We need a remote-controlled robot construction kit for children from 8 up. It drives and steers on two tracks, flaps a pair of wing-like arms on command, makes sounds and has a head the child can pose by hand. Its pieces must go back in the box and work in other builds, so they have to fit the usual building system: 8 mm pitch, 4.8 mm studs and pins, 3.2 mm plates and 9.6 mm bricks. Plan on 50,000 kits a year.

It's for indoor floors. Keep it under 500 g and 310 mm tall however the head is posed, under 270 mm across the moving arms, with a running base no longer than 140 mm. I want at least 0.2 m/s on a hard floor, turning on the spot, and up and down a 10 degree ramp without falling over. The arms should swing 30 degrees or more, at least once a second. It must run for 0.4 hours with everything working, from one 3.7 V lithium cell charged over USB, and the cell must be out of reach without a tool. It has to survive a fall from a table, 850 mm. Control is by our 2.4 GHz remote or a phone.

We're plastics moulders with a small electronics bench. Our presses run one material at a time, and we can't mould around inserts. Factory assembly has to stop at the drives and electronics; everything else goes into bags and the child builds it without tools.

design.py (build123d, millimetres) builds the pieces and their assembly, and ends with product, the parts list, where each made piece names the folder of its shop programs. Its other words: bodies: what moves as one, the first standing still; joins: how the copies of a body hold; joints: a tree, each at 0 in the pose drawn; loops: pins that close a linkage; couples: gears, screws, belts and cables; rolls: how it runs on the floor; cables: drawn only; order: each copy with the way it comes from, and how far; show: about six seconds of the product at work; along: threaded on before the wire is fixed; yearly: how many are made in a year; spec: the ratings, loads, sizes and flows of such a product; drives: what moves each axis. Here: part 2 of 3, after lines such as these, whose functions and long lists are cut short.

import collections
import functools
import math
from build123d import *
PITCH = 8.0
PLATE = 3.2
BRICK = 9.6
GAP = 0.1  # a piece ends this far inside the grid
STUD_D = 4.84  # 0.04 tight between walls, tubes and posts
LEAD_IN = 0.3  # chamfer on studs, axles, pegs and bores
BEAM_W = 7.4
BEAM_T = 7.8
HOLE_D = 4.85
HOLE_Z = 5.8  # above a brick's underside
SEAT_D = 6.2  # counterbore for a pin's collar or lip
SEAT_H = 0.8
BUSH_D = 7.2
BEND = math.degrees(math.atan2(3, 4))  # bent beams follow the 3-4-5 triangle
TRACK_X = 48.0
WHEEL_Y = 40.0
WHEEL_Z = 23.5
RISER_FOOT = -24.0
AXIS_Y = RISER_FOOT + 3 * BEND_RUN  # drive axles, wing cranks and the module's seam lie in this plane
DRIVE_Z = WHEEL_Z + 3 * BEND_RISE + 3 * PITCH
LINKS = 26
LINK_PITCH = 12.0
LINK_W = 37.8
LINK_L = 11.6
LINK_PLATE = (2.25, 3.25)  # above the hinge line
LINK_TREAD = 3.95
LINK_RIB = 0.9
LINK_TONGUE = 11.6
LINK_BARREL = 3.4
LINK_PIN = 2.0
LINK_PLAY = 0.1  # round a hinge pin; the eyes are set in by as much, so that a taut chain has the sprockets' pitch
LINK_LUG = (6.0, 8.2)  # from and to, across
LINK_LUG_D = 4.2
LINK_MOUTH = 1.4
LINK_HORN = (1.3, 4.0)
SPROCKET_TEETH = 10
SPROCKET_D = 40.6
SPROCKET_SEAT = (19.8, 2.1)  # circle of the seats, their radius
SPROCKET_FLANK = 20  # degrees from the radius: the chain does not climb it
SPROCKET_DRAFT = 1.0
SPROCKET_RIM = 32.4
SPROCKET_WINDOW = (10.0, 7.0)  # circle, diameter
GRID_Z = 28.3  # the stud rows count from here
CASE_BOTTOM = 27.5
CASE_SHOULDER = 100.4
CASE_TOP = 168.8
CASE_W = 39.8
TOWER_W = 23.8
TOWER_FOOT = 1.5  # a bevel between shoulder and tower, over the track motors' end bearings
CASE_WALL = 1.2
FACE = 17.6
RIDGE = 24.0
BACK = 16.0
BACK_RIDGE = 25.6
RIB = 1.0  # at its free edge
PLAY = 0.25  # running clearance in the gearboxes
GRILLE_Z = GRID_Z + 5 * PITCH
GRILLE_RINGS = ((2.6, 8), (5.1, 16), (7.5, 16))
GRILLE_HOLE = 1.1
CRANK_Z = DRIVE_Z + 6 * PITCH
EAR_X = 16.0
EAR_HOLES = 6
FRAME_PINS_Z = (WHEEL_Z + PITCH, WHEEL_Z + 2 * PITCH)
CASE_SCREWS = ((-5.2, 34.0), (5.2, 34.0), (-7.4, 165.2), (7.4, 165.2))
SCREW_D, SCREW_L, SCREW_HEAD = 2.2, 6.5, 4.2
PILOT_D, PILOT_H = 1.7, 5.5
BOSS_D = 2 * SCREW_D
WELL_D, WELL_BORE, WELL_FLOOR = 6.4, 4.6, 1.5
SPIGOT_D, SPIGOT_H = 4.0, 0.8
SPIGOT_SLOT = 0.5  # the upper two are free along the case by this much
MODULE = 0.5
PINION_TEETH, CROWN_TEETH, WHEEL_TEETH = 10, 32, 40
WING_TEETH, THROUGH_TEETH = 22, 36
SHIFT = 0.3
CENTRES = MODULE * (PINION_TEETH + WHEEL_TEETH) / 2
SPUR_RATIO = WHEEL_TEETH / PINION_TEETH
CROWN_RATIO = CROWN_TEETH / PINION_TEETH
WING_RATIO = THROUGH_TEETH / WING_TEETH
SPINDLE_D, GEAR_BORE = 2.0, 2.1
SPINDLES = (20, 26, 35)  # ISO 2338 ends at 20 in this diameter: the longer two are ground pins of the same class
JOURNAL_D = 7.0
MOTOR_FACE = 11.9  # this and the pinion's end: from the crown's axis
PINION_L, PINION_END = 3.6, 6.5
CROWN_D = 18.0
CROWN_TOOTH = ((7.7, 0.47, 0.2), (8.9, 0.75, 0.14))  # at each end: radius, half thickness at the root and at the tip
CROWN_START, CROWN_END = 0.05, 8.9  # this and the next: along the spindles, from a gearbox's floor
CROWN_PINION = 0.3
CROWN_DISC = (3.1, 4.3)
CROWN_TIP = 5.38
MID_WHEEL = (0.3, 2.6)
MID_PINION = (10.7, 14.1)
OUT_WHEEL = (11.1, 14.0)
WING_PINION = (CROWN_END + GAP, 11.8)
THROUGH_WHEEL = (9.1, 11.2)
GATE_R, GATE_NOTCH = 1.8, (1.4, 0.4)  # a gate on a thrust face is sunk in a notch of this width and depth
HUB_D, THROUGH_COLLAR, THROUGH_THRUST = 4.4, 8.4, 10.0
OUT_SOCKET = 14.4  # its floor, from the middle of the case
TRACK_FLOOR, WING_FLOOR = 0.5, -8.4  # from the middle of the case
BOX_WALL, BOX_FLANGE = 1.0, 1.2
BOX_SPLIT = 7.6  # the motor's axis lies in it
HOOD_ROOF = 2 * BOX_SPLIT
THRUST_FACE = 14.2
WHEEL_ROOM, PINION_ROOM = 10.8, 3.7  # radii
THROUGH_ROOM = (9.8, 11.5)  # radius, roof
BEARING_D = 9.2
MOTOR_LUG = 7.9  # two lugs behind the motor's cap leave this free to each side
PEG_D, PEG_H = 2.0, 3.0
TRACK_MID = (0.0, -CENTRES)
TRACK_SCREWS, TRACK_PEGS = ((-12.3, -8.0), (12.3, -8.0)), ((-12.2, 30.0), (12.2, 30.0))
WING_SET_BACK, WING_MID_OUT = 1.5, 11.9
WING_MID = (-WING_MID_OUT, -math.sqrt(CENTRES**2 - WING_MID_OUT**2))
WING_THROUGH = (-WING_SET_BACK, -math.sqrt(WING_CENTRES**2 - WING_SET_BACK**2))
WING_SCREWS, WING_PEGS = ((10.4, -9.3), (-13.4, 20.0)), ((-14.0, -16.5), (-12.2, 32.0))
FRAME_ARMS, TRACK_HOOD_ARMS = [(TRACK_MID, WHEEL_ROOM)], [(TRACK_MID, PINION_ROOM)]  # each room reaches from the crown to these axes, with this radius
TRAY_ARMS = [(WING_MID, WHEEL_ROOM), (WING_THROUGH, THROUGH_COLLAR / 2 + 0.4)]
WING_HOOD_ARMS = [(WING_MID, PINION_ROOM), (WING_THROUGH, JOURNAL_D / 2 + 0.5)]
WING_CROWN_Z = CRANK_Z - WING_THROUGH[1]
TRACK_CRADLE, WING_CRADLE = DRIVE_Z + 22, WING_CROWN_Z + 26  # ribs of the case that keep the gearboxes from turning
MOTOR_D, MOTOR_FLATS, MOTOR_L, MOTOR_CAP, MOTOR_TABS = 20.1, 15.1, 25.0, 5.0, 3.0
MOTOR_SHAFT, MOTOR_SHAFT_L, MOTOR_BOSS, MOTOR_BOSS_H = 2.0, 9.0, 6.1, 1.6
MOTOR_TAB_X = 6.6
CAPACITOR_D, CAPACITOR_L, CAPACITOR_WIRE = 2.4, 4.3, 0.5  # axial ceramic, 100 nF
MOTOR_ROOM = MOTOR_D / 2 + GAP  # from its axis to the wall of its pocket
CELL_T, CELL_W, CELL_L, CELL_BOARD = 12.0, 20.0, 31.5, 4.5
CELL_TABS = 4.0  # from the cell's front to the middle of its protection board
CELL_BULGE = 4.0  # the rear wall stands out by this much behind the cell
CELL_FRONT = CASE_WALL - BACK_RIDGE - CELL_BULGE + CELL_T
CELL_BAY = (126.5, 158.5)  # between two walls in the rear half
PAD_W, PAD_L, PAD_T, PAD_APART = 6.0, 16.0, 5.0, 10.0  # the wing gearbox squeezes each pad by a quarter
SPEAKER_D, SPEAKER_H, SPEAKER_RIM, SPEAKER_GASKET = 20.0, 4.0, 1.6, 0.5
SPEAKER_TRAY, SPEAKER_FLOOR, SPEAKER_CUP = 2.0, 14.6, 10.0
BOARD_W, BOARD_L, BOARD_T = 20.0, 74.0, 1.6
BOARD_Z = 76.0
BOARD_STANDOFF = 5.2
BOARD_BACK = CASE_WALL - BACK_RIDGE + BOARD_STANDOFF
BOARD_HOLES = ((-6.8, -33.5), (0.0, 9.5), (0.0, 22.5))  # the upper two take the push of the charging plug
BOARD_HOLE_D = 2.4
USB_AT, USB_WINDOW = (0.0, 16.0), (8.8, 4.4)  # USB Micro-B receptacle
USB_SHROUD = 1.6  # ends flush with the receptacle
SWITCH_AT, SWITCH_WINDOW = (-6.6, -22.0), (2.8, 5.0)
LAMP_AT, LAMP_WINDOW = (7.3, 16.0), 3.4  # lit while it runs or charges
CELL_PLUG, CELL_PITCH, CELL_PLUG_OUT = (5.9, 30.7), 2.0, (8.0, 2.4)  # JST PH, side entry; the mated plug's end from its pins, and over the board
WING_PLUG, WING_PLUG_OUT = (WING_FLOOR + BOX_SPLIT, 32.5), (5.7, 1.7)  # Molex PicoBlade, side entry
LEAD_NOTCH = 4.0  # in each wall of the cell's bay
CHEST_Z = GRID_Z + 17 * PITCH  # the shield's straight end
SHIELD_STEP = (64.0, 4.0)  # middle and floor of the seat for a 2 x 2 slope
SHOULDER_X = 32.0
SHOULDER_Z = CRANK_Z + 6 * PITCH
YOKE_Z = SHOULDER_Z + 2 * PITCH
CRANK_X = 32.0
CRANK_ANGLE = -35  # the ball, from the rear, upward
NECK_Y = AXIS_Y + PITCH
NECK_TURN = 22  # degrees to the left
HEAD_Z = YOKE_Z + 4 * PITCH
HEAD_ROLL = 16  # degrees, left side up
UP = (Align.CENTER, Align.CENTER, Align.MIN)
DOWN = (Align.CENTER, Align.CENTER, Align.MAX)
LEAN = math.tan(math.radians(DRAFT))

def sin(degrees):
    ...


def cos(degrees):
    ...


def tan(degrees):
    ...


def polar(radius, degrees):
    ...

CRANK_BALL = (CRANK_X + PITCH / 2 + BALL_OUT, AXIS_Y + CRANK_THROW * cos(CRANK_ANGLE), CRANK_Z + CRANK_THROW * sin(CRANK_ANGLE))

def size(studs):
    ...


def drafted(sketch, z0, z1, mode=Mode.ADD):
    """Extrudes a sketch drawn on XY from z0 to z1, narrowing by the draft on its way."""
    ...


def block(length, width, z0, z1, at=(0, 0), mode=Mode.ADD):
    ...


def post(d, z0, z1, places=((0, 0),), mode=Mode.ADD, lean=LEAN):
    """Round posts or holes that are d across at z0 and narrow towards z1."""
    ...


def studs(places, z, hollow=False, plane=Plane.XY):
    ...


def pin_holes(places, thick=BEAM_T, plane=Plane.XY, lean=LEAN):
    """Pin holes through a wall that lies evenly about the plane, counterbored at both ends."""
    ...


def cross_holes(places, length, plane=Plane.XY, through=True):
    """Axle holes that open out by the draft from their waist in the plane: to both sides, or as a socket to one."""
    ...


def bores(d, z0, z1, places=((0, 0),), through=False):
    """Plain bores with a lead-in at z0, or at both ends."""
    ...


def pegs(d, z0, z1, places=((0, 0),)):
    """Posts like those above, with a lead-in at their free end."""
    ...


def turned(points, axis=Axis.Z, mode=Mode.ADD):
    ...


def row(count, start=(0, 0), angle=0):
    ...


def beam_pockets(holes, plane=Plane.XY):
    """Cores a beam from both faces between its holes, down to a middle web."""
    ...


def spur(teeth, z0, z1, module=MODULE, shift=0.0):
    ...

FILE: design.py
# ================================================================ track
@functools.cache
def make_sprocket():
    circle, seat = SPROCKET_SEAT
    x, y = polar(seat, 90 + SPROCKET_FLANK)
    run, rise = polar(seat, SPROCKET_FLANK)
    with BuildPart() as part:
        with BuildSketch():
            Circle(SPROCKET_D / 2)
            with PolarLocations(circle, SPROCKET_TEETH):
                Circle(seat, mode=Mode.SUBTRACT)
                Polygon((x, y), (x, -y), (x + run, -y - rise), (x + run, y + rise), align=None, mode=Mode.SUBTRACT)
        extrude(amount=BEAM_T / 2)
        draft([f for f in part.faces() if abs(f.normal_at().Z) < 0.1], Plane.XY, SPROCKET_DRAFT)
        with BuildSketch(Plane.XY.offset(BEAM_T / 2 - 3)):
            Circle(SPROCKET_RIM / 2)
            with PolarLocations(SPROCKET_RIM / 2, SPROCKET_TEETH, 180 / SPROCKET_TEETH):
                Circle(2.0)
            Circle(BUSH_D / 2, mode=Mode.SUBTRACT)
        extrude(amount=3, mode=Mode.SUBTRACT)
        mirror(about=Plane.XY)
        with PolarLocations(SPROCKET_WINDOW[0], SPROCKET_TEETH // 2):
            Hole(SPROCKET_WINDOW[1] / 2)
        cross_holes([(0, 0)], BEAM_T)
    return part.part


def link_plate():
    """A link seen from outside: the tongue points to +y."""
    hinge = LINK_PITCH / 2
    with BuildSketch() as plate:
        Rectangle(LINK_W, LINK_L)
        with Locations((0, -hinge)):
            Rectangle(2 * LINK_LUG[1] + 0.4, LINK_LUG_D, mode=Mode.SUBTRACT)
        with Locations((0, hinge)):
            Rectangle(2 * LINK_LUG[1] + 0.4, LINK_PIN + 0.6, mode=Mode.SUBTRACT)
            Rectangle(LINK_TONGUE, LINK_BARREL)
    return plate.sketch


@functools.cache
def make_track_chain_link():
    hinge, (under, over) = LINK_PITCH / 2, LINK_PLATE
    holes, edge, rib_y = [(-PITCH, 0), (PITCH, 0)], LINK_W / 2, 4.1
    with BuildPart() as part:
        extrude(link_plate().moved(Location((0, 0, under))), over - under)
        with BuildSketch(Plane.XY.offset(over)):  # tread: rings, cross ribs and a V at each side
            Polygon((PITCH + 2.4, 3.3), (edge, 0.45), (edge, -0.45), (PITCH + 2.4, -3.3), (PITCH + 2.4, -2.35), (edge - 1.4, 0), (PITCH + 2.4, 2.35), align=None)
            with Locations((PITCH + 0.4, rib_y), (PITCH + 0.4, -rib_y)):
                Rectangle(edge - PITCH - 0.4, LINK_RIB, align=(Align.MIN, Align.CENTER))
            with Locations(holes[1]):
                Circle(3.8)
            mirror(about=Plane.YZ)
            with Locations((0, 2.6), (0, -2.6)):
                Rectangle(LINK_TONGUE, LINK_RIB)
            with Locations((0, hinge)):
                Rectangle(LINK_TONGUE, LINK_RIB)
        extrude(amount=LINK_TREAD - over)
        with Locations(*[(x, y, under) for x, y in holes]):
            Cylinder(HOLE_D / 2, LINK_TREAD, align=UP, mode=Mode.SUBTRACT)
        with Locations((0, hinge, 0)):  # barrel for the sprocket, with the hinge pins
            Cylinder(LINK_BARREL / 2, LINK_TONGUE, rotation=(0, 90, 0))
            Box(LINK_TONGUE, LINK_BARREL, under, align=UP)
            Cylinder(LINK_PIN / 2, 2 * LINK_LUG[1], rotation=(0, 90, 0))
        for x in (LINK_LUG[0], -LINK_LUG[1]):  # the next link's pins snap into these lugs
            with BuildSketch(Plane.YZ.offset(x)):
                with Locations((-hinge, 0)):
                    Circle(LINK_LUG_D / 2)
                    Polygon((1.2, -1), (3.2, 0.6), (3.2, under), (1.2, under), align=None)
                with Locations((LINK_PLAY - hinge, 0)):
                    Circle(LINK_PIN / 2 + LINK_PLAY, mode=Mode.SUBTRACT)
                    Polygon((LINK_MOUTH / 2, 0), (LINK_MOUTH / 2, 1.2), (1.25, 2.4), (-1.25, 2.4), (-LINK_MOUTH / 2, 1.2), (-LINK_MOUTH / 2, 0), align=None, mode=Mode.SUBTRACT)
            extrude(amount=LINK_LUG[1] - LINK_LUG[0])
        for x in (-1, 1):  # horns that keep the sprocket in the middle
            block(*LINK_HORN, under, -1.6, (x * (PITCH + LINK_HORN[0] + 0.3) / 2, 0))
    return part.part


# ================================================================ power module: x across, y up, z forward of the seam
def motor_section(grow=0.0):
    with BuildSketch() as section:
        Circle(MOTOR_D / 2 + grow)
        Rectangle(MOTOR_D + 1, MOTOR_FLATS + 2 * grow, mode=Mode.INTERSECT)
    return section.sketch


def case_body(way, inset=0.0):
    """The outside of the front (way 1) or rear (way -1) half; with inset, the room in it."""
    low, high = (FACE, RIDGE) if way > 0 else (BACK, BACK_RIDGE)
    bottom, shoulder, foot = CASE_BOTTOM + inset, CASE_SHOULDER - inset, TOWER_W / 2 + TOWER_FOOT - inset * tan(22.5)
    side = [(CASE_W / 2 - inset, bottom), (CASE_W / 2 - inset, shoulder), (foot, shoulder), (foot - PITCH / 2, shoulder + PITCH / 2)]
    with BuildSketch() as base:
        Polygon(*side, *[(-x, y) for x, y in side[::-1]], align=None)
    with BuildPart() as body:
        drafted(base.sketch, 0, way * (low - inset))
        block(TOWER_W - 2 * inset, CASE_TOP - CASE_BOTTOM - 2 * inset, 0, way * (high - inset), (0, (CASE_TOP + CASE_BOTTOM) / 2))
        if way > 0:  # the ridge runs out at 45 degrees
            start = GRID_Z + PITCH - (RIDGE - FACE) + inset * tan(22.5)
            with BuildSketch(Plane.YZ):
                Polygon((0, FACE - inset), (start, FACE - inset), (start + PITCH, FACE - inset + PITCH), (0, FACE - inset + PITCH), align=None)
            extrude(amount=CASE_W, both=True, mode=Mode.SUBTRACT)
    return body.part


def rib(way, x0, x1, y0, y1, edge=0.0):
    """Leaves a rib standing on the floor of the room that is being built; the sizes hold at its free edge."""
    grow = 2 * (BACK_RIDGE - way * edge) * LEAN
    block(abs(x1 - x0) + grow, y1 - y0 + grow, way * BACK_RIDGE, edge, ((x0 + x1) / 2, (y0 + y1) / 2), Mode.SUBTRACT)


def case_room(way):
    """The room in a half, round the ribs that bear on the track gearbox."""
    with BuildPart() as room:
        add(case_body(way, CASE_WALL))
        for s in (-1, 1):
            rib(way, s * (TOWER_W / 2 - 0.6), s * CASE_W / 2, TRACK_CRADLE, TRACK_CRADLE + RIB, way * (MOTOR_ROOM + BOX_WALL))
    return room.part


def case_seats():
    """Cuts the half of each seat for a gearbox's bearings that lies in the piece being built."""
    for z, width in ((DRIVE_Z, CASE_W), (CRANK_Z, TOWER_W)):
        with Locations((0, z, 0)):
            Cylinder((BEARING_D + GAP) / 2, width + 2 * GAP, rotation=(0, 90, 0), mode=Mode.SUBTRACT)


def face_studs():
    ridge = [(x, GRID_Z + (k + 0.5) * PITCH) for k in range(1, 17) for x in (-PITCH, 0, PITCH)]
    sides = [(x, GRID_Z + (k + 0.5) * PITCH) for k in range(9) for x in (-2 * PITCH, 2 * PITCH)]
    return ridge, sides


@functools.cache
def make_front_case():
    ridge, sides = face_studs()
    sound = [(0, GRILLE_Z)] + [(x, GRILLE_Z + y) for radius, count in GRILLE_RINGS for x, y in (polar(radius, 360 * k / count) for k in range(count))]
    sound = [hole for hole in sound if min(math.dist(hole, stud) for stud in ridge) > (STUD_D + GRILLE_HOLE) / 2]
    with BuildPart() as room:
        add(case_room(1))
        post(BOSS_D + 2 * RIDGE * LEAN, RIDGE, 0, CASE_SCREWS, Mode.SUBTRACT)
        rib(1, -TOWER_W / 2, TOWER_W / 2, WING_CRADLE, WING_CRADLE + RIB, MOTOR_ROOM + BOX_WALL - WING_SET_BACK + GAP / 2)
        for x, y in CASE_SCREWS[2:]:
            rib(1, x - 1.2, x + 1.2, y, CASE_TOP)
        with Locations((0, GRILLE_Z, RIDGE - CASE_WALL)):  # the loudspeaker's rim is glued on this ring
            Cylinder(SPEAKER_D / 2, 1, align=DOWN, mode=Mode.SUBTRACT)
            Cylinder(SPEAKER_D / 2 - SPEAKER_RIM, 1, align=DOWN)
    with BuildPart() as part:
        add(case_body(1))
        add(room.part, mode=Mode.SUBTRACT)
        case_seats()
        pegs(SPIGOT_D, 0, -SPIGOT_H, CASE_SCREWS)
        bores(PILOT_D, -SPIGOT_H, PILOT_H + 2 - SPIGOT_H, CASE_SCREWS)
        studs(ridge[:3], RIDGE)
        studs(ridge[3:], RIDGE, hollow=True)
        studs(sides, FACE)
        with Locations(*[(x, y, RIDGE) for x, y in sound]):
            Hole(GRILLE_HOLE / 2, CASE_WALL + 0.1)
    return part.part


def ear_holes(side):
    return row(EAR_HOLES, (side * EAR_X, CRANK_Z), 90)


@functools.cache
def make_rear_case():
    floor, frame_z = CASE_WALL - BACK_RIDGE, AXIS_Y
    standoffs = [(x, BOARD_Z + y) for x, y in BOARD_HOLES]
    ear_plane = Plane.XY.offset(-PITCH)
    with BuildPart() as room:
        add(case_room(-1))
        post(WELL_D + 2 * BACK_RIDGE * LEAN + 0.2, -BACK_RIDGE, 0, CASE_SCREWS, Mode.SUBTRACT)
        post(BOSS_D + 0.2, floor - 1, floor + BOARD_STANDOFF, standoffs, Mode.SUBTRACT)
        rib(-1, -TOWER_W / 2, TOWER_W / 2, CELL_BAY[0] - RIB, CELL_BAY[0], CELL_FRONT)
        rib(-1, -TOWER_W / 2, TOWER_W / 2, CELL_BAY[1], CELL_BAY[1] + RIB, -MOTOR_ROOM - BOX_WALL - WING_SET_BACK - GAP / 2)  # also bears on the wing gearbox
        block(LEAD_NOTCH, 3 * RIB, CELL_FRONT, floor + 2, (CELL_PLUG[0], CELL_BAY[0] - RIB / 2))
        block(LEAD_NOTCH, 3 * RIB, -MOTOR_ROOM, CELL_FRONT, (WING_PLUG[0], CELL_BAY[1] + RIB / 2))
        block(CELL_W + 4 * GAP, CELL_L + 2 * GAP, floor + GAP, floor - CELL_BULGE, (0, sum(CELL_BAY) / 2))
        for s in (-1, 1):  # the track frame's pins pass a pad on the wall and snap behind a rib
            rib(-1, s * (CASE_W / 2 - 2.4), s * (CASE_W / 2 - 0.6), CASE_BOTTOM + 0.6, FRAME_PINS_Z[1] + 4)
            rib(-1, s * (CASE_W / 2 - BEAM_T + SEAT_H + 0.1), s * (CASE_W / 2 - 5.0), CASE_BOTTOM + 0.6, FRAME_PINS_Z[1] + 4)
    with BuildPart() as part:
        add(case_body(-1))
        block(CELL_W + 4 * GAP + 2 * CASE_WALL, CELL_L + 2 * GAP + 2 * CASE_WALL, -BACK_RIDGE, -BACK_RIDGE - CELL_BULGE, (0, sum(CELL_BAY) / 2))  # bulge behind the cell
        for s in (-1, 1):  # ears that carry the shoulders
            with BuildSketch(mode=Mode.PRIVATE) as ear:
                with Locations((s * (EAR_X - 0.5), CRANK_Z + (EAR_HOLES - 1) * PITCH / 2)):
                    RectangleRounded(BEAM_W + 1, (EAR_HOLES - 1) * PITCH + BEAM_W, 0.4)
            drafted(ear.sketch, -PITCH + BEAM_T / 2, -PITCH - BEAM_T / 2)
            beam_pockets(ear_holes(s), ear_plane)
            pin_holes(ear_holes(s), plane=ear_plane)
        add(room.part, mode=Mode.SUBTRACT)
        case_seats()
        post(WELL_BORE + 2 * BACK_RIDGE * LEAN, -BACK_RIDGE, -SPIGOT_H - WELL_FLOOR, CASE_SCREWS, Mode.SUBTRACT)
        for d, depth in ((SPIGOT_D + 2 * GAP, SPIGOT_H), (BOARD_HOLE_D, SPIGOT_H + WELL_FLOOR + GAP)):
            with BuildSketch():
                with Locations(*CASE_SCREWS[:2]):
                    Circle(d / 2)
                with Locations(*CASE_SCREWS[2:]):
                    SlotCenterToCenter(SPIGOT_SLOT, d, 90)
            extrude(amount=-depth, mode=Mode.SUBTRACT)
        post(PILOT_D + 0.1, BOARD_BACK, BOARD_BACK - PILOT_H, standoffs, Mode.SUBTRACT)
        with Locations(*[Plane((s * CASE_W / 2, z, frame_z), z_dir=(s, 0, 0)) for s in (-1, 1) for z in FRAME_PINS_Z]):
            CounterBoreHole(HOLE_D / 2, SEAT_D / 2, SEAT_H, BEAM_T)
        block(USB_WINDOW[0] + 2 * RIB, USB_WINDOW[1] + 2 * RIB, -BACK_RIDGE, -BACK_RIDGE - USB_SHROUD, (USB_AT[0], BOARD_Z + USB_AT[1]))
        with BuildSketch(Plane.XY.offset(-BACK_RIDGE - USB_SHROUD)):
            for (x, y), window in ((USB_AT, USB_WINDOW), (SWITCH_AT, SWITCH_WINDOW)):
                with Locations((x, BOARD_Z + y)):
                    RectangleRounded(*window, 0.8)
            with Locations((LAMP_AT[0], BOARD_Z + LAMP_AT[1])):
                Circle(LAMP_WINDOW / 2)
        extrude(amount=CASE_WALL + USB_SHROUD, mode=Mode.SUBTRACT)
    return part.part


# ================================================================ gearboxes and their gears: z along the spindles, from the floor
def gear_room(arms, grow=0.0):
    """The plan of a room round a crown's axis: square towards its motor, with an arm to each (axis, radius)."""
    with BuildSketch() as room:
        Circle(WHEEL_ROOM + grow)
        Rectangle(2 * (WHEEL_ROOM + grow), WHEEL_ROOM + grow, align=(Align.CENTER, Align.MIN))
        for (x, y), radius in arms:
            SlotCenterPoint((x / 2, y / 2), (x, y), 2 * (radius + grow))
    return room.sketch


def box_plan(arms, screws=(), dowels=(), wheel=None):
    """The outline round such a room and its motor, with ears; wheel is the axis of a through gear."""
    with BuildSketch() as plan:
        add(gear_room(arms, BOX_WALL))
        Rectangle(2 * (MOTOR_ROOM + BOX_WALL), MOTOR_FACE + MOTOR_L, align=(Align.CENTER, Align.MIN))
        if wheel:
            with Locations(wheel):
                Circle(THROUGH_ROOM[0] + BOX_WALL)
        for places, d in ((screws, BOSS_D), (dowels, 2 * PEG_D)):
            for x, y in places:
                SlotCenterPoint((x / 2, (y + max(y, 0)) / 2), (x, y), d)
    return plan.sketch


def box_rooms(arms, floor):
    """Cuts the gears' room and the motor's pocket, and half of the seat for its nose in the wall between them."""
    drafted(gear_room(arms), BOX_SPLIT, floor, Mode.SUBTRACT)
    block(2 * MOTOR_ROOM, MOTOR_L + 2 * GAP, BOX_SPLIT, floor, (0, MOTOR_FACE + MOTOR_L / 2), Mode.SUBTRACT)
    with Locations((0, MOTOR_FACE, BOX_SPLIT)):
        Cylinder((MOTOR_BOSS + GAP) / 2, 4 * BOX_WALL, rotation=(90, 0, 0), mode=Mode.SUBTRACT)


def crown_pad():
    """Backs the crown's disc behind its mesh, so that the teeth cannot be pushed apart."""
    block(3.0, 1.2, 0, CROWN_DISC[0] - GAP, (0, CROWN_D / 2 - 1))


def box_bearing(axis, face, wall, end):
    """A plain bearing from its thrust face out through the case, with a collar that stops inside the case's wall."""
    post(BEARING_D, wall, end, [axis])
    post(BEARING_D + 2, wall, end - math.copysign(CASE_WALL + 2 * GAP, end), [axis])
    post(JOURNAL_D + PLAY + GAP, face, end, [axis], Mode.SUBTRACT)


def box_holes(screws, dowels, floor):
    post(PILOT_D + 0.15, BOX_SPLIT, floor, screws, Mode.SUBTRACT)
    post(PEG_D, BOX_SPLIT, floor, dowels, Mode.SUBTRACT)


def hood(flange, arms, screws, dowels, output, spindles, ends, wheel=None):
    """Closes a gear train, and carries its output's bearing and its spindles' ends; ends: of that bearing and of the spindles' bosses."""
    top, lug = BOX_SPLIT + BOX_FLANGE, MOTOR_ROOM + BOX_WALL - MOTOR_LUG
    with BuildPart() as part:
        drafted(flange, BOX_SPLIT, top)
        drafted(box_plan(arms), BOX_SPLIT, HOOD_ROOF + BOX_WALL)
        for s in (-1, 1):
            block(lug, 2 * (BOX_FLANGE + GAP), BOX_SPLIT, top, (s * (MOTOR_LUG + lug / 2), MOTOR_FACE + MOTOR_L))
        if wheel:
            post(2 * (THROUGH_ROOM[0] + BOX_WALL - GAP), top, THROUGH_ROOM[1] + BOX_WALL, [wheel])
            post(BEARING_D + 2 + 2 * GAP, THROUGH_ROOM[1], HOOD_ROOF + GAP, [wheel])
            post(2 * THROUGH_ROOM[0], BOX_SPLIT, THROUGH_ROOM[1], [wheel], Mode.SUBTRACT)
        box_rooms(arms, HOOD_ROOF)
        post(BEARING_D, HOOD_ROOF, THRUST_FACE, [output])
        box_bearing(output, THRUST_FACE, HOOD_ROOF + GAP, ends[0])
        for end in (THRUST_FACE, ends[1]):
            post(HUB_D, HOOD_ROOF, end, spindles)
        post(BOARD_HOLE_D, BOX_SPLIT, top, screws, Mode.SUBTRACT)
        pegs(PEG_D + 0.03, BOX_SPLIT, BOX_SPLIT - PEG_H, dowels)
    return part.part


@functools.cache
def make_track_gearbox_frame():
    """Its middle wall parts the two trains, and takes the thrust of their gears."""
    with BuildPart() as part:
        drafted(box_plan(FRAME_ARMS, TRACK_SCREWS, TRACK_PEGS), -TRACK_FLOOR, BOX_SPLIT)
        box_rooms(FRAME_ARMS, 0)
        post(BOSS_D, 0, BOX_SPLIT, TRACK_SCREWS)
        crown_pad()
        box_holes(TRACK_SCREWS, TRACK_PEGS, -TRACK_FLOOR)
        bores(SPINDLE_D + 0.05, 0, -TRACK_FLOOR, [(0, 0), TRACK_MID])
        mirror(about=Plane.XY.offset(-TRACK_FLOOR))
    return part.part


@functools.cache
def make_track_gearbox_hood():
    end = SPINDLES[2] / 2 - TRACK_FLOOR + GAP
    flange = box_plan(FRAME_ARMS, TRACK_SCREWS, TRACK_PEGS)
    with BuildPart() as part:
        add(hood(flange, TRACK_HOOD_ARMS, TRACK_SCREWS, TRACK_PEGS, (0, 0), [TRACK_MID], (CASE_W / 2 - TRACK_FLOOR, end + BOX_WALL - GAP)))
        bores(SPINDLE_D + 0.05, THRUST_FACE, end, [TRACK_MID])
    return part.part


def wing_flange():
    return box_plan([(WING_MID, WHEEL_ROOM)], WING_SCREWS, WING_PEGS, WING_THROUGH)


@functools.cache
def make_wing_gearbox_tray():
    """Both spindles are pressed in, flush with their bosses."""
    spindles = [(0, 0), WING_MID]
    with BuildPart() as part:
        drafted(wing_flange(), BOX_SPLIT, BOX_SPLIT - BOX_FLANGE)
        drafted(box_plan(TRAY_ARMS, WING_SCREWS), BOX_SPLIT, -BOX_WALL)
        post(2 * PEG_D - GAP, BOX_SPLIT - GAP, BOX_SPLIT - PEG_H - GAP, WING_PEGS)
        box_rooms(TRAY_ARMS, 0)
        crown_pad()
        box_bearing(WING_THROUGH, 0, -GAP, -TOWER_W / 2 - WING_FLOOR)
        post(HUB_D, -GAP, -2 * BOX_WALL, spindles)
        box_holes(WING_SCREWS, WING_PEGS, -BOX_WALL)
        bores(SPINDLE_D - 0.03, 0, -2 * BOX_WALL, spindles)
    return part.part


@functools.cache
def make_wing_gearbox_hood():
    """Its blind bores carry the spindles' free ends."""
    spindles, end = [(0, 0), WING_MID], SPINDLES[0] - 2 * BOX_WALL + GAP
    with BuildPart() as part:
        add(hood(wing_flange(), WING_HOOD_ARMS, WING_SCREWS, WING_PEGS, WING_THROUGH, spindles, (TOWER_W / 2 - WING_FLOOR, end + 0.7), WING_THROUGH))
        post(SPINDLE_D + 0.12, THRUST_FACE, end, spindles, Mode.SUBTRACT)
        bores(SPINDLE_D, THRUST_FACE, THRUST_FACE + 2 * LEAD_IN, spindles)
    return part.part


@functools.cache
def make_motor_pinion():
    with BuildPart() as part:
        spur(PINION_TEETH, 0, PINION_L, shift=SHIFT)
        bores(MOTOR_SHAFT - 0.04, PINION_L, 0)
    return part.part


@functools.cache
def make_crown_gear():
    """Along z: a thrust face, the pinion, the disc, the face teeth and a hub."""
    with BuildPart() as tooth:
        for radius, root, tip in CROWN_TOOTH:
            with BuildSketch(Plane.YZ.offset(radius)):
                Polygon((-root, CROWN_DISC[1]), (root, CROWN_DISC[1]), (tip, CROWN_TIP), (-tip, CROWN_TIP), align=None)
        loft(ruled=True)
    with BuildPart() as part:
        post(HUB_D - 0.5, CROWN_PINION, CROWN_START)
        spur(PINION_TEETH, CROWN_PINION, CROWN_DISC[0], shift=SHIFT)
        with Locations((0, 0, CROWN_DISC[0])):
            Cylinder(CROWN_D / 2, CROWN_DISC[1] - CROWN_DISC[0], align=UP)
        with PolarLocations(0, CROWN_TEETH):
            add(tooth.part)
        post(HUB_D, CROWN_DISC[1], CROWN_END)
        bores(GEAR_BORE, CROWN_START, CROWN_END, through=True)
        block(2 * GATE_R, GATE_NOTCH[0], CROWN_END, CROWN_END - GATE_NOTCH[1], (GATE_R, 0), Mode.SUBTRACT)
    return part.part


def web(z0, z1, hub, teeth=WHEEL_TEETH):
    """Thins a wheel from both faces between hub and rim."""
    for z in (z0, z1):
        with BuildSketch(Plane.XY.offset(z)) as ring:
            Circle(MODULE * teeth / 2 - 2)
            Circle(hub / 2, mode=Mode.SUBTRACT)
        extrude(ring.sketch, (z1 - z0 - 1.3) / 2, both=True, mode=Mode.SUBTRACT)


@functools.cache
def make_middle_gear():
    hub = MODULE * (PINION_TEETH + 2 + 2 * SHIFT) + 0.2
    with BuildPart() as part:
        spur(WHEEL_TEETH, *MID_WHEEL, shift=-SHIFT)
        web(*MID_WHEEL, hub + 0.4)
        post(hub, MID_WHEEL[1], MID_PINION[0])
        post(HUB_D + 0.4, MID_WHEEL[0], GAP)
        spur(PINION_TEETH, *MID_PINION, shift=SHIFT)
        for end in (GAP, MID_PINION[1]):
            post(GEAR_BORE + 0.1, end, MID_PINION[1] / 2, mode=Mode.SUBTRACT)
            bores(GEAR_BORE, end, end + math.copysign(1.5 * LEAD_IN, MID_PINION[1] / 2 - end))
        block(2 * GATE_R, GATE_NOTCH[0], GAP, GAP + GATE_NOTCH[1], (GATE_R, 0), Mode.SUBTRACT)
    return part.part


@functools.cache
def make_output_gear():
    """Ends in the socket for a track's cross axle; its inner end runs on the crown spindle."""
    with BuildPart() as part:
        spur(WHEEL_TEETH, *OUT_WHEEL, shift=-SHIFT)
        web(*OUT_WHEEL, JOURNAL_D + 2)
        pegs(JOURNAL_D + 0.1, OUT_WHEEL[1], CASE_W / 2 - TRACK_FLOOR)
        post(HUB_D, OUT_WHEEL[0], CROWN_END + GAP)
        cross_holes([(0, 0)], CASE_W / 2 - OUT_SOCKET, Plane.XY.offset(OUT_SOCKET - TRACK_FLOOR), through=False)
        bores(GEAR_BORE, CROWN_END + GAP, SPINDLES[1] / 2 - TRACK_FLOOR + 0.3)
    return part.part


@functools.cache
def make_wing_gear():
    """Runs on the crown's spindle and drives the through gear."""
    with BuildPart() as part:
        spur(WING_TEETH, *WING_PINION, shift=SHIFT)
        spur(WHEEL_TEETH, WING_PINION[1], OUT_WHEEL[1], shift=-SHIFT)
        with Locations((0, 0, OUT_WHEEL[1])):
            with PolarLocations(3.3, 4):
                Cylinder(0.9, 3.6, align=DOWN, mode=Mode.SUBTRACT)
        bores(GEAR_BORE, WING_PINION[0], OUT_WHEEL[1], through=True)
    return part.part


@functools.cache
def make_through_gear():
    """Bears in tray and hood, with a thrust face against each; the crank axle passes through it."""
    ends = (-TOWER_W / 2 - WING_FLOOR, TOWER_W / 2 - WING_FLOOR)
    with BuildPart() as part:
        spur(THROUGH_TEETH, *THROUGH_WHEEL, shift=-SHIFT)
        web(*THROUGH_WHEEL, THROUGH_THRUST + 0.4, THROUGH_TEETH)
        post(THROUGH_COLLAR, THROUGH_WHEEL[0], GAP)
        post(THROUGH_THRUST, THROUGH_WHEEL[1], THROUGH_ROOM[1] - GAP)
        pegs(JOURNAL_D + 0.1, GAP, ends[0])
        pegs(JOURNAL_D + 0.15, THROUGH_ROOM[1] - GAP, ends[1])
        cross_holes([(0, 0)], 2 * (THROUGH_WHEEL[1] - ends[0] + GAP), Plane.XY.offset(THROUGH_WHEEL[1]))
    return part.part


@functools.cache
def make_board():
    with BuildPart() as part:
        with BuildSketch():
            RectangleRounded(BOARD_W, BOARD_L, 1)
            with Locations(*BOARD_HOLES):
                Circle(BOARD_HOLE_D / 2, mode=Mode.SUBTRACT)
        extrude(amount=BOARD_T)
    return part.part


# ================================================================ bought parts
@functools.cache
def make_motor():
    with BuildPart() as part:
        extrude(motor_section(), MOTOR_CAP - MOTOR_L)
        fillet(part.faces().sort_by(Axis.Z)[-1].edges(), 0.9)
        extrude(motor_section(-0.5).moved(Location((0, 0, MOTOR_CAP - MOTOR_L))), -MOTOR_CAP)
        Cylinder(MOTOR_BOSS / 2, MOTOR_BOSS_H, align=UP)
        Cylinder(MOTOR_SHAFT / 2 + 0.02, 2 * MOTOR_BOSS_H + 2, mode=Mode.SUBTRACT)
        with Locations((0, 0, -MOTOR_L)):
            Cylinder(MOTOR_BOSS / 2, MOTOR_TABS / 2, align=DOWN)
            with Locations((-MOTOR_TAB_X, 0), (MOTOR_TAB_X, 0)):
                Box(0.4, 2, MOTOR_TABS, align=DOWN)
        with Locations((0, 0, -MOTOR_L - MOTOR_TABS)):  # it comes with a capacitor across its tabs, which keeps the brushes' noise from the radio
            Cylinder(CAPACITOR_D / 2, CAPACITOR_L, rotation=(0, 90, 0))
            Cylinder(CAPACITOR_WIRE / 2, 2 * MOTOR_TAB_X + 1, rotation=(0, 90, 0))
    return part.part


@functools.cache
def make_motor_shaft():
    with BuildPart() as part:
        with Locations((0, 0, MOTOR_SHAFT_L)):
            Cylinder(MOTOR_SHAFT / 2, MOTOR_SHAFT_L + MOTOR_BOSS_H + 0.9, align=DOWN)
        chamfer(part.edges().group_by(Axis.Z)[-1], 0.2)
    return part.part


@functools.cache
def make_spindle(length):
    with BuildPart() as part:
        Cylinder(SPINDLE_D / 2, length, align=UP)
        chamfer(part.edges().filter_by(GeomType.CIRCLE), 0.2)
    return part.part


@functools.cache
def make_screw():
    with BuildPart() as part:
        turned([(0, -SCREW_L), (0.2, -SCREW_L), (SCREW_D / 2, 1.76 - SCREW_L), (SCREW_D / 2, 0), (SCREW_HEAD / 2, 0), (SCREW_HEAD / 2, 1.06), (1.4, 1.83), (0, 1.83)])
        with Locations((0, 0, 0.85)):
            Box(2.2, 0.5, 1, align=UP, mode=Mode.SUBTRACT)
            Box(0.5, 2.2, 1, align=UP, mode=Mode.SUBTRACT)
    return part.part


@functools.cache
def make_cell():
    """Lies on z = 0, from y = 0 to its protection board."""
    with BuildPart() as part:
        Box(CELL_W, CELL_L - CELL_BOARD, CELL_T, align=(Align.CENTER, Align.MIN, Align.MIN))
        fillet(part.edges().filter_by(Axis.Y), 0.2 * CELL_T)
        with Locations((0, CELL_L - CELL_BOARD / 2, CELL_T - CELL_TABS)):
            Box(CELL_W - 1.5, CELL_BOARD, 3.6)
    return part.part


@functools.cache
def make_cell_pad():
    with BuildPart() as part:
        Box(PAD_W, PAD_L, PAD_T, align=UP)
    return part.part


@functools.cache
def make_loudspeaker():
    """The rim's gasket lies on z = 0, the magnet points to -z."""
    rim, cone = SPEAKER_D / 2, SPEAKER_D / 2 - SPEAKER_RIM
    with BuildPart() as part:
        turned([(0, -SPEAKER_H), (SPEAKER_CUP / 2, -SPEAKER_H), (SPEAKER_CUP / 2, -SPEAKER_TRAY - 0.5), (SPEAKER_FLOOR / 2 + 0.4, -SPEAKER_TRAY - 0.5), (cone - 0.3, -1), (rim, -1), (rim, 0),
                (cone, 0), (cone, -SPEAKER_GASKET), (cone - 2, -SPEAKER_GASKET), (3.6, -1.2), (0, -0.4)])
        with Locations((0, -(SPEAKER_FLOOR + SPEAKER_CUP) / 4, -SPEAKER_TRAY - 0.5)):
            Box(3.8, 1.7, 0.7, align=DOWN)  # solder tags
    return part.part


# ================================================================ building: where each copy sits, what grips it, and the way it comes in
PLACES = collections.defaultdict(list)
BODIES = collections.defaultdict(list, torso=[])
JOINS, GROUPS = [], []
SIDES = {"left": 1, "right": -1}
FRONT = Plane((0, AXIS_Y, 0), (1, 0, 0), (0, -1, 0)).location  # x across, y up, z forward of the module's seam
NECK = Pos(0, NECK_Y, YOKE_Z + PITCH / 2) * Rot(0, 0, NECK_TURN)
HEAD = NECK * Pos(0, 0, HEAD_Z - YOKE_Z - PITCH / 2) * Rot(0, -HEAD_ROLL, 0)
X, Y, Z = Vector(1, 0, 0), Vector(0, 1, 0), Vector(0, 0, 1)


def numbers(vector):
    return [round(v, 4) for v in vector]


def point(frame, *at):
    return numbers((frame * Pos(*at)).position)


def heading(frame, way):
    return numbers((frame * Pos(way)).position - frame.position)


def at(origin, x_dir, z_dir):
    return Plane(origin, x_dir, z_dir).location


def across(x, y, z, angle=0, side=1):
    """A piece whose own z runs across the robot, turned from the rear upward."""
    return at((x, y, z), (0, cos(angle), sin(angle)), side * X)


def shaft(x, y, z, angle=0, side=1):
    """An axle or pin that runs across the robot."""
    return at((x, y, z), side * X, (0, cos(angle), sin(angle)))


def flat(x, y, z, angle=0):
    return Pos(x, y, z) * Rot(0, 0, angle)


class Stage:
    """A sub-assembly, built step by step in its own frame."""

    def __init__(self, name, body, frame=Location()):
        self.name, self.body, self.frame, self.steps = name, body, frame, []

    def step(self, copies, way, travel):
        self.steps.append({"put": copies} if way is None else {"put": copies, "from": heading(self.frame, way), "travel": travel})

    def place(self, piece, place, body=None, **grips):
        PLACES[piece].append(self.frame * place)
        copy = f"{piece}-{len(PLACES[piece])}"
        BODIES[body or self.body].append(copy)
        JOINS.extend([copy, other, kind] for kind, others in grips.items() for other in others)
        return copy

    def put(self, piece, place, way=None, travel=40, body=None, **grips):
        copy = self.place(piece, place, body, **grips)
        self.step([copy], way, travel)
        return copy

    def fit(self, stage, way=None, travel=60):
        GROUPS.append({"group": stage.name, "steps": stage.steps})
        self.step(["@" + stage.name], way, travel)


def join(kind, copy, *others):
    JOINS.extend([copy, other, kind] for other in others)


JOINTS, COUPLES, LOOPS, DRIVES = [], [], [], []


def hinge(name, centre, axis, on="torso", **more):
    JOINTS.append({"name": name, "type": "hinge", "on": on, "moves": name, "at": numbers(centre), "axis": numbers(axis), **more})


def couple(follows, drive, ratio, *between):
    COUPLES.append({"follows": follows, "drive": drive, "ratio": ratio, "between": list(between)})


# ---------------------------------------------------------------- the chain round the three sprockets
WHEELS = ((-WHEEL_Y, WHEEL_Z), (WHEEL_Y, WHEEL_Z), (AXIS_Y, DRIVE_Z))
CHAIN_START = 158  # the first hinge, on the front sprocket

def chain_point(distance, radius):
    """A point of the path round the sprockets, from where it leaves the front one."""
    while True:
        for a, b, c in zip(WHEELS, WHEELS[1:] + WHEELS, WHEELS[2:] + WHEELS):
            run, course = math.dist(a, b), math.atan2(b[1] - a[1], b[0] - a[0])
            wrap = radius * ((math.atan2(c[1] - b[1], c[0] - b[0]) - course) % math.tau)
            if distance <= run + wrap:
                along, out = min(distance, run), course + max(distance - run, 0) / radius
                return a[0] + along * math.cos(course) + radius * math.sin(out), a[1] + along * math.sin(course) - radius * math.cos(out)
            distance -= run + wrap


def chain_hinges(radius):
    """The hinges of a chain laid on that path, and the length by which it overlaps."""
    path = sum(map(math.dist, WHEELS, WHEELS[1:] + WHEELS)) + math.tau * radius
    start = distance = path - radius * math.radians(270 - CHAIN_START)
    hinges = [chain_point(start, radius)]
    for _ in range(LINKS):
        for _ in range(6):
            distance += LINK_PITCH - math.dist(hinges[-1], chain_point(distance, radius))
        hinges.append(chain_point(distance, radius))
    return hinges, distance - start - path


CHAIN_RADIUS = SPROCKET_SEAT[0]
for _ in range(6):
    CHAIN_RADIUS += chain_hinges(CHAIN_RADIUS)[1] / math.tau
HINGES = chain_hinges(CHAIN_RADIUS)[0]


def sprocket_angle(wheel):
    """Turns a sprocket so that a seat takes the middle hinge of its wrap."""
    wrapped = [h for h in HINGES[:-1] if math.dist(h, wheel) < CHAIN_RADIUS + 0.001]
    middle = min(wrapped, key=lambda h: sum(math.dist(h, other) ** 2 for other in wrapped))
    return math.degrees(math.atan2(middle[1] - wheel[1], middle[0] - wheel[0]))


# ---------------------------------------------------------------- power module
def meshed(angle, teeth, other_teeth, towards):
    """How the other gear is turned, so that a gap of it faces a tooth."""
    return towards + 180 + 180 / other_teeth - (angle - towards) * teeth / other_teeth


def towards(a, b):
    return math.degrees(math.atan2(b[1] - a[1], b[0] - a[0]))


def add_motor(box, name, face, side, way, crown_angle):
    """A motor upright over its crown gear; face is the middle of its front."""
    unit, rotor, place = Stage(f"{name} motor", "torso"), f"{name} rotor", at(face, Y, -Z)
    can, spindle = unit.place("Motor", place), unit.place("Motor shaft", place, rotor)
    unit.step([can, spindle], None, 0)
    turn = 180 / PINION_TEETH - CROWN_RATIO * (crown_angle - 90)
    pinion = unit.put("Motor pinion", at(Vector(face) + (PINION_END - MOTOR_FACE) * Z, (-side * cos(turn), sin(turn), 0), Z), -Z, body=rotor, press=[spindle])
    box.fit(unit, way)
    hinge(rotor, face, Z)
    return [can, spindle], pinion


def box_screws(box, frame, places, way):
    box.step([box.place("Screw", frame * Pos(x, y, BOX_SPLIT + BOX_FLANGE)) for x, y in places], way, 40)


def build_track_gearbox():
    """Stacked from the right hood to the left one, and screwed shut from both sides."""
    box, out_angle = Stage("track gearbox", "torso"), sprocket_angle(WHEELS[2])
    mid_angle = meshed(out_angle, WHEEL_TEETH, PINION_TEETH, -90)
    crown_angle = meshed(mid_angle, WHEEL_TEETH, PINION_TEETH, 90)
    frames = {hand: across(s * TRACK_FLOOR, AXIS_Y, DRIVE_Z, 90 - 90 * s, s) for hand, s in SIDES.items()}
    gears = {"output": ("Output gear", "track", DRIVE_Z, out_angle), "crown": ("Crown gear", "crown", DRIVE_Z, crown_angle), "middle": ("Middle gear", "middle gear", DRIVE_Z - CENTRES, mid_angle)}
    copies, motors = {}, {}

    def stack(hand, *kinds):
        s = SIDES[hand]
        for kind in kinds:
            if kind == "motor":
                motors[hand] = add_motor(box, hand, (s * (TRACK_FLOOR + BOX_SPLIT), AXIS_Y, DRIVE_Z + MOTOR_FACE), s, X, crown_angle)
            else:
                piece, body, z, angle = gears[kind]
                copies[hand, kind] = box.put(piece, across(s * TRACK_FLOOR, AXIS_Y, z, angle, s), X, body=f"{hand} {body}")

    first = box.put("Track gearbox hood", frames["right"])
    stack("right", "output")
    box.step([box.place("Crown spindle", across(-SPINDLES[1] / 2, AXIS_Y, DRIVE_Z)), box.place("Middle spindle", across(-SPINDLES[2] / 2, AXIS_Y, DRIVE_Z - CENTRES))], X, 40)
    stack("right", "motor", "crown", "middle")
    frame = box.put("Track gearbox frame", frames["left"], X, press=[first])
    stack("left", "middle", "crown", "motor", "output")
    box.put("Track gearbox hood", frames["left"], X, press=[frame])
    for hand, s in SIDES.items():
        box_screws(box, frames[hand], TRACK_SCREWS, s * X)
        track, (motor, pinion), (output, crown, middle) = f"{hand} track", motors[hand], (copies[hand, kind] for kind in gears)
        hinge(track, (s * CASE_W / 2, AXIS_Y, DRIVE_Z), X)
        hinge(f"{hand} middle gear", (s * BOX_SPLIT, AXIS_Y, DRIVE_Z - CENTRES), X)
        hinge(f"{hand} crown", (s * CROWN_DISC[1], AXIS_Y, DRIVE_Z), X)
        couple(f"{hand} middle gear", track, -SPUR_RATIO, middle, output)
        couple(f"{hand} crown", f"{hand} middle gear", -SPUR_RATIO, crown, middle)
        couple(f"{hand} rotor", f"{hand} crown", s * CROWN_RATIO, pinion, crown)
        DRIVES.append({"joint": track, "by": motor, "rated": 0.025, "peak": 0.055, "speed": 750})  # the controller holds it to 0.25 m/s
    return box, {hand: copies[hand, "output"] for hand in SIDES}


def build_wing_gearbox():
    box, frame = Stage("wing gearbox", "torso"), across(WING_FLOOR, AXIS_Y + WING_SET_BACK, WING_CROWN_Z)
    wing_angle = meshed(CRANK_ANGLE, THROUGH_TEETH, WING_TEETH, towards(WING_THROUGH, (0, 0)))
    mid_angle = meshed(wing_angle, WHEEL_TEETH, PINION_TEETH, towards((0, 0), WING_MID))
    crown_angle = meshed(mid_angle, WHEEL_TEETH, PINION_TEETH, towards((0, 0), WING_MID) - 180)
    tray = box.put("Wing gearbox tray", frame)
    box.step([box.place("Wing spindle", frame * Pos(x, y, -2 * BOX_WALL), press=[tray]) for x, y in ((0, 0), WING_MID)], X, 40)
    middle = box.put("Middle gear", frame * flat(*WING_MID, 0, mid_angle), X, body="wing middle gear")
    crown = box.put("Crown gear", frame * flat(0, 0, 0, crown_angle), X, body="wing crown")
    motor, pinion = add_motor(box, "wing", point(frame, 0, MOTOR_FACE, BOX_SPLIT), 1, X, crown_angle)
    through = box.put("Through gear", frame * flat(*WING_THROUGH, 0, CRANK_ANGLE), X, body="wing crank")
    gear = box.put("Wing gear", frame * flat(0, 0, 0, wing_angle), X, body="wing gear")
    box.put("Wing gearbox hood", frame, X, press=[tray])
    box_screws(box, frame, WING_SCREWS, X)
    hinge("wing crank", (0, AXIS_Y, CRANK_Z), X)
    hinge("wing gear", point(frame, 0, 0, WING_PINION[1]), X)
    hinge("wing middle gear", point(frame, *WING_MID, BOX_SPLIT), X)
    hinge("wing crown", point(frame, 0, 0, CROWN_DISC[1]), X)
    couple("wing gear", "wing crank", -WING_RATIO, gear, through)
    couple("wing middle gear", "wing gear", -SPUR_RATIO, middle, gear)
    couple("wing crown", "wing middle gear", -SPUR_RATIO, crown, middle)
    couple("wing rotor", "wing crown", CROWN_RATIO, pinion, crown)
    DRIVES.append({"joint": "wing crank", "by": motor, "rated": 0.037, "peak": 0.09, "speed": 505})
    return box, through


def build_module(robot):
    """The gearboxes are greased, shut and run by themselves. All is laid into the rear half and plugged in there; the front half closes it."""
    floor = CASE_WALL - BACK_RIDGE
    module, lid = Stage("power module", "torso", FRONT), Stage("front half", "torso", FRONT)
    rear = module.put("Rear case", Location())
    module.put("Board", Pos(0, BOARD_Z, BOARD_BACK), Z)
    module.step([module.place("Screw", Pos(x, BOARD_Z + y, BOARD_BACK + BOARD_T)) for x, y in BOARD_HOLES], Z, 40)
    cell = module.put("Cell", flat(0, (sum(CELL_BAY) + CELL_L) / 2, floor - CELL_BULGE, 180), Z)
    pads = [Pos(WING_FLOOR + BOX_SPLIT + s * PAD_APART / 2, CELL_BAY[1] - PAD_L / 2 - 5, CELL_FRONT) for s in (-1, 1)]
    module.step([module.place("Cell pad", place, glue=[cell]) for place in pads], Z, 40)
    box, outputs = build_track_gearbox()
    module.fit(box, Z)
    box, through = build_wing_gearbox()
    module.fit(box, Z)
    front = lid.put("Front case", Location())
    lid.put("Loudspeaker", flat(0, GRILLE_Z, RIDGE - CASE_WALL - 1, 180), -Z, glue=[front])
    module.fit(lid, Z)
    module.step([module.place("Screw", Pos(x, y, -SPIGOT_H - WELL_FLOOR) * Rot(180, 0, 0)) for x, y in CASE_SCREWS], -Z, 40)
    robot.fit(module)
    return front, rear, outputs, through


# ---------------------------------------------------------------- track units
def build_track(robot, hand, rear, output):
    s, track = SIDES[hand], f"{hand} track"
    out = s * X

    def layer(k):
        return s * (TRACK_X + k * PITCH)

    def pin_at(piece, k, y, z=WHEEL_Z, way=1, **grips):
        return robot.put(piece, shaft(layer(k), y, z, 0, way * s), out, **grips)

    pins = [pin_at("Black pin", -3.5, 0, z, snap=[rear]) for z in FRAME_PINS_Z]
    corner = robot.put("Corner beam", across(layer(-3), 0, WHEEL_Z), out, snap=pins)
    inner_pins = [pin_at("Blue long pin", -2.5, y, snap=[corner]) for y in (0, PITCH)]
    inner = robot.put("Track beam", across(layer(-2), -6 * PITCH, WHEEL_Z), out, press=inner_pins)
    brace_top = (AXIS_Y, DRIVE_Z - PITCH)  # a brace ties the inner riser to the corner beam, against the chain's pull
    brace_pin = pin_at("Black pin", -2.5, 0, WHEEL_Z + 3 * PITCH, snap=[corner])
    brace = robot.put("Spacer beam", across(layer(-2), *brace_top, BEND - 90), out, snap=[brace_pin])
    angles = [sprocket_angle(wheel) for wheel in WHEELS]
    drive_axle = robot.put("Axle 6", shaft(s * (OUT_SOCKET + 3 * PITCH), *WHEELS[2], angles[2]), out, 60, track, press=[output])
    robot.put("Black bush", across(layer(-2), *WHEELS[2], angles[2]), out, body=track, press=[drive_axle])
    riser_pins = [pin_at("Black pin", -1.5, RISER_FOOT, snap=[inner]), pin_at("Black pin", -1.5, *brace_top, snap=[brace])]
    robot.put("Riser beam", across(layer(-1), RISER_FOOT, WHEEL_Z), out, snap=riser_pins)
    spacer = robot.put("Spacer beam", across(layer(-1), -PITCH, WHEEL_Z), out, snap=inner_pins)  # the spacers lie midway between the idlers, 8 clear of their teeth
    tie = pin_at("Black long pin", -0.5, -PITCH, snap=[spacer])
    middle = robot.put("Spacer beam", across(layer(0), -PITCH, WHEEL_Z), out, press=[tie])
    spacer = robot.put("Spacer beam", across(layer(1), -PITCH, WHEEL_Z), out, snap=[tie])
    outer_pins = [pin_at("Black long pin", 1.5, y, way=-1, press=[spacer], snap=[middle]) for y in (0, PITCH)]
    idlers = {}
    for end, wheel, angle in zip(("front", "rear"), WHEELS, angles):
        idler = Stage(f"{hand} {end} idler", f"{hand} {end} idler")
        axle = idler.put("Axle 5", shaft(layer(0), *wheel, angle))
        idlers[idler.body] = idler.put("Sprocket", across(layer(0), *wheel, angle), out, press=[axle])
        for k in (-1, 1):
            idler.put("Black bush", across(layer(k), *wheel, angle), k * out, press=[axle])
        robot.fit(idler, out)
        hinge(idler.body, (layer(0), *wheel), X)
    robot.put("Sprocket", across(layer(0), *WHEELS[2], angles[2]), out, body=track, press=[drive_axle])  # it pulls the chain round both idlers
    riser = robot.put("Riser beam", across(layer(1), RISER_FOOT, WHEEL_Z), out)
    outer_pins.append(pin_at("Black pin", 1.5, RISER_FOOT, snap=[riser]))
    robot.put("Track beam", across(layer(2), -6 * PITCH, WHEEL_Z), out, snap=outer_pins)
    links = []
    for k, (b, a) in enumerate(zip(HINGES[::-1], HINGES[-2::-1]), 1):
        outward = Vector(0, b[1] - a[1], a[0] - b[0]).normalized()
        links.append(robot.place("Track chain link", at((layer(0), (a[0] + b[0]) / 2, (a[1] + b[1]) / 2), -X, outward), snap=links[-1:] if k < LINKS else []))
        robot.step(links[-1:], outward, 15)
    robot.steps[-1] = {"put": links[-1:], "in_place": "wound"}  # the chain is laid round the sprockets, and its last link snaps in at both ends
    join("linked", links[-1], links[0], links[-2])  # the same snap hinges as the others
    return idlers


# ---------------------------------------------------------------- shoulders and cranks
def upright(x, y, z, way=1):
    """A piece that stands along z, with its pin holes fore and aft."""
    return at((x, y, z), way * Z, Y)


def fore_aft(x, y, z, way=1):
    return at((x, y, z), way * Y, Z)


def build_shoulders(robot, rear):
    yoke = Stage("yoke", "torso")
    axle = yoke.put("Axle 9", shaft(0, AXIS_Y, YOKE_Z))
    socket = yoke.put("Cross block 2", at((0, NECK_Y, YOKE_Z), -Y, Z), X, 60, press=[axle])
    for s in SIDES.values():
        x, ear_y = s * EAR_X, AXIS_Y + PITCH / 2
        pins = [robot.put("Blue long pin", fore_aft(x, ear_y, CRANK_Z + k * PITCH), -Y, press=[rear]) for k in (1, 3)]
        robot.put("Back beam", upright(x, AXIS_Y + 2 * PITCH, CRANK_Z), Y, snap=pins)
        robot.put("Side post", upright(x, AXIS_Y, CRANK_Z + 2 * PITCH), -Y, snap=pins)
        pin = robot.put("Black pin", fore_aft(x, ear_y, YOKE_Z - 3 * PITCH), -Y, snap=[rear])
        yoke.put("Cross block 2", at((s * PITCH, NECK_Y, YOKE_Z), -Y, Z), s * X, press=[axle])
        yoke.put("Cross block 4", upright(x, AXIS_Y, YOKE_Z - 3 * PITCH), s * X, press=[axle], snap=[pin])
        yoke.put("Shoulder spacer", across(x + s * PITCH, AXIS_Y, YOKE_Z, -90), s * X, press=[axle])
        yoke.put("Cross block 3", upright(s * SHOULDER_X, AXIS_Y, SHOULDER_Z), s * X, press=[axle])
    robot.fit(yoke, -Y)
    return socket


def build_cranks(robot, through):
    axle = robot.put("Axle 9", shaft(0, AXIS_Y, CRANK_Z, CRANK_ANGLE), X, 80, "wing crank", press=[through])
    balls = {}
    for hand, s in SIDES.items():
        robot.put("White bush", across(s * (CRANK_X - PITCH), AXIS_Y, CRANK_Z, CRANK_ANGLE), s * X, body="wing crank", press=[axle])
        gear = robot.put("Crank gear", across(s * CRANK_X, AXIS_Y, CRANK_Z, CRANK_ANGLE), s * X, body="wing crank", press=[axle])
        balls[hand] = robot.put("Ball pin", shaft(s * (CRANK_X + PITCH / 2), *CRANK_BALL[1:], 0, -s), s * X, body="wing crank", snap=[gear])
    return balls


# ---------------------------------------------------------------- belly and chest
def build_belly(front, case):
    band = GRID_Z + 3 * PITCH
    front.put("Tile 1x2", flat(0, band, RIDGE, 90), Z, press=[case])
    for s in SIDES.values():
        plate = front.put("Plate 1x2", flat(s * 2 * PITCH, band, FACE, 90), Z, press=[case])
        front.put("Stepped slope", flat(s * 1.5 * PITCH, band, FACE + PLATE, 90 - 90 * s), Z, press=[plate, case])
        front.put("Curved slope 1x6", flat(s * 2 * PITCH, band + 4 * PITCH, FACE, 90), Z, press=[case])


def build_chest(front, case):
    def level(plates):
        return RIDGE + plates * PLATE

    def down(rows):
        return CHEST_Z - rows * PITCH

    strips = [front.put("Plate 1x4", flat(0, down(rows), level(0)), Z, press=[case]) for rows in (0.5, 2.5, 6.5)]
    plate = front.put("Plate 4x6", flat(0, down(4), level(1)), Z, press=strips[1:])
    collar = Stage("collar", "torso", FRONT)
    yoke = collar.put("Plate 2x6", flat(0, CHEST_Z, level(1)), press=strips[:1])
    for s in SIDES.values():
        place = flat(s * 2.5 * PITCH, CHEST_Z, level(1) - BRICK, 90 * s)
        holder = collar.put("Side-stud brick", place, -Z, press=[yoke])
        collar.put("Grille slope", place * at((0, -size(1) / 2, HOLE_Z - 0.2), s * X, -Y), s * X, press=[holder])
        collar.put("Amber lamp", flat(s * 2.5 * PITCH, down(-0.5), level(2)), Z, press=[yoke])
    front.fit(collar, Z)
    shield = front.put("Shield", flat(0, CHEST_Z, level(2), -90), Z, press=[plate, yoke])
    top = level(2) + BRICK
    for k in (2, 3):
        yoke = front.put("Plate 1x4", flat(0, down(-0.5), level(k)), Z, press=[yoke])
    front.put("Grille tile", flat(0, down(-0.5), level(4)), Z, press=[yoke])
    riser = front.put("Plate 1x2", flat(0, down(0.5), top), Z, press=[shield])
    front.put("Grille tile", flat(0, down(0.5), top + PLATE), Z, press=[riser])
    for s in SIDES.values():
        x = s * 1.5 * PITCH
        front.put("Steep slope", flat(x, down(-0.5), level(4), 90), Z, press=[yoke])
        front.put("Tall slope", flat(x, down(1), top, 90), Z, press=[shield])
        front.put("Curved slope 1x3", flat(x, down(3.5), top, -90), Z, press=[shield])
    pad = front.put("Dark red plate", flat(0, down(2), top), Z, press=[shield])
    jumper = front.put("Jumper plate", flat(0, down(2), top + PLATE), Z, press=[pad])
    front.put("Chest dish", flat(0, down(2), top + 2 * PLATE), Z, press=[jumper])
    front.put("Grey wedge", flat(0, down(4), top, -90), Z, press=[shield])
    front.put("Grey curved slope", flat(0, CHEST_Z - SHIELD_STEP[0], level(2) + SHIELD_STEP[1], -90), Z, press=[shield])
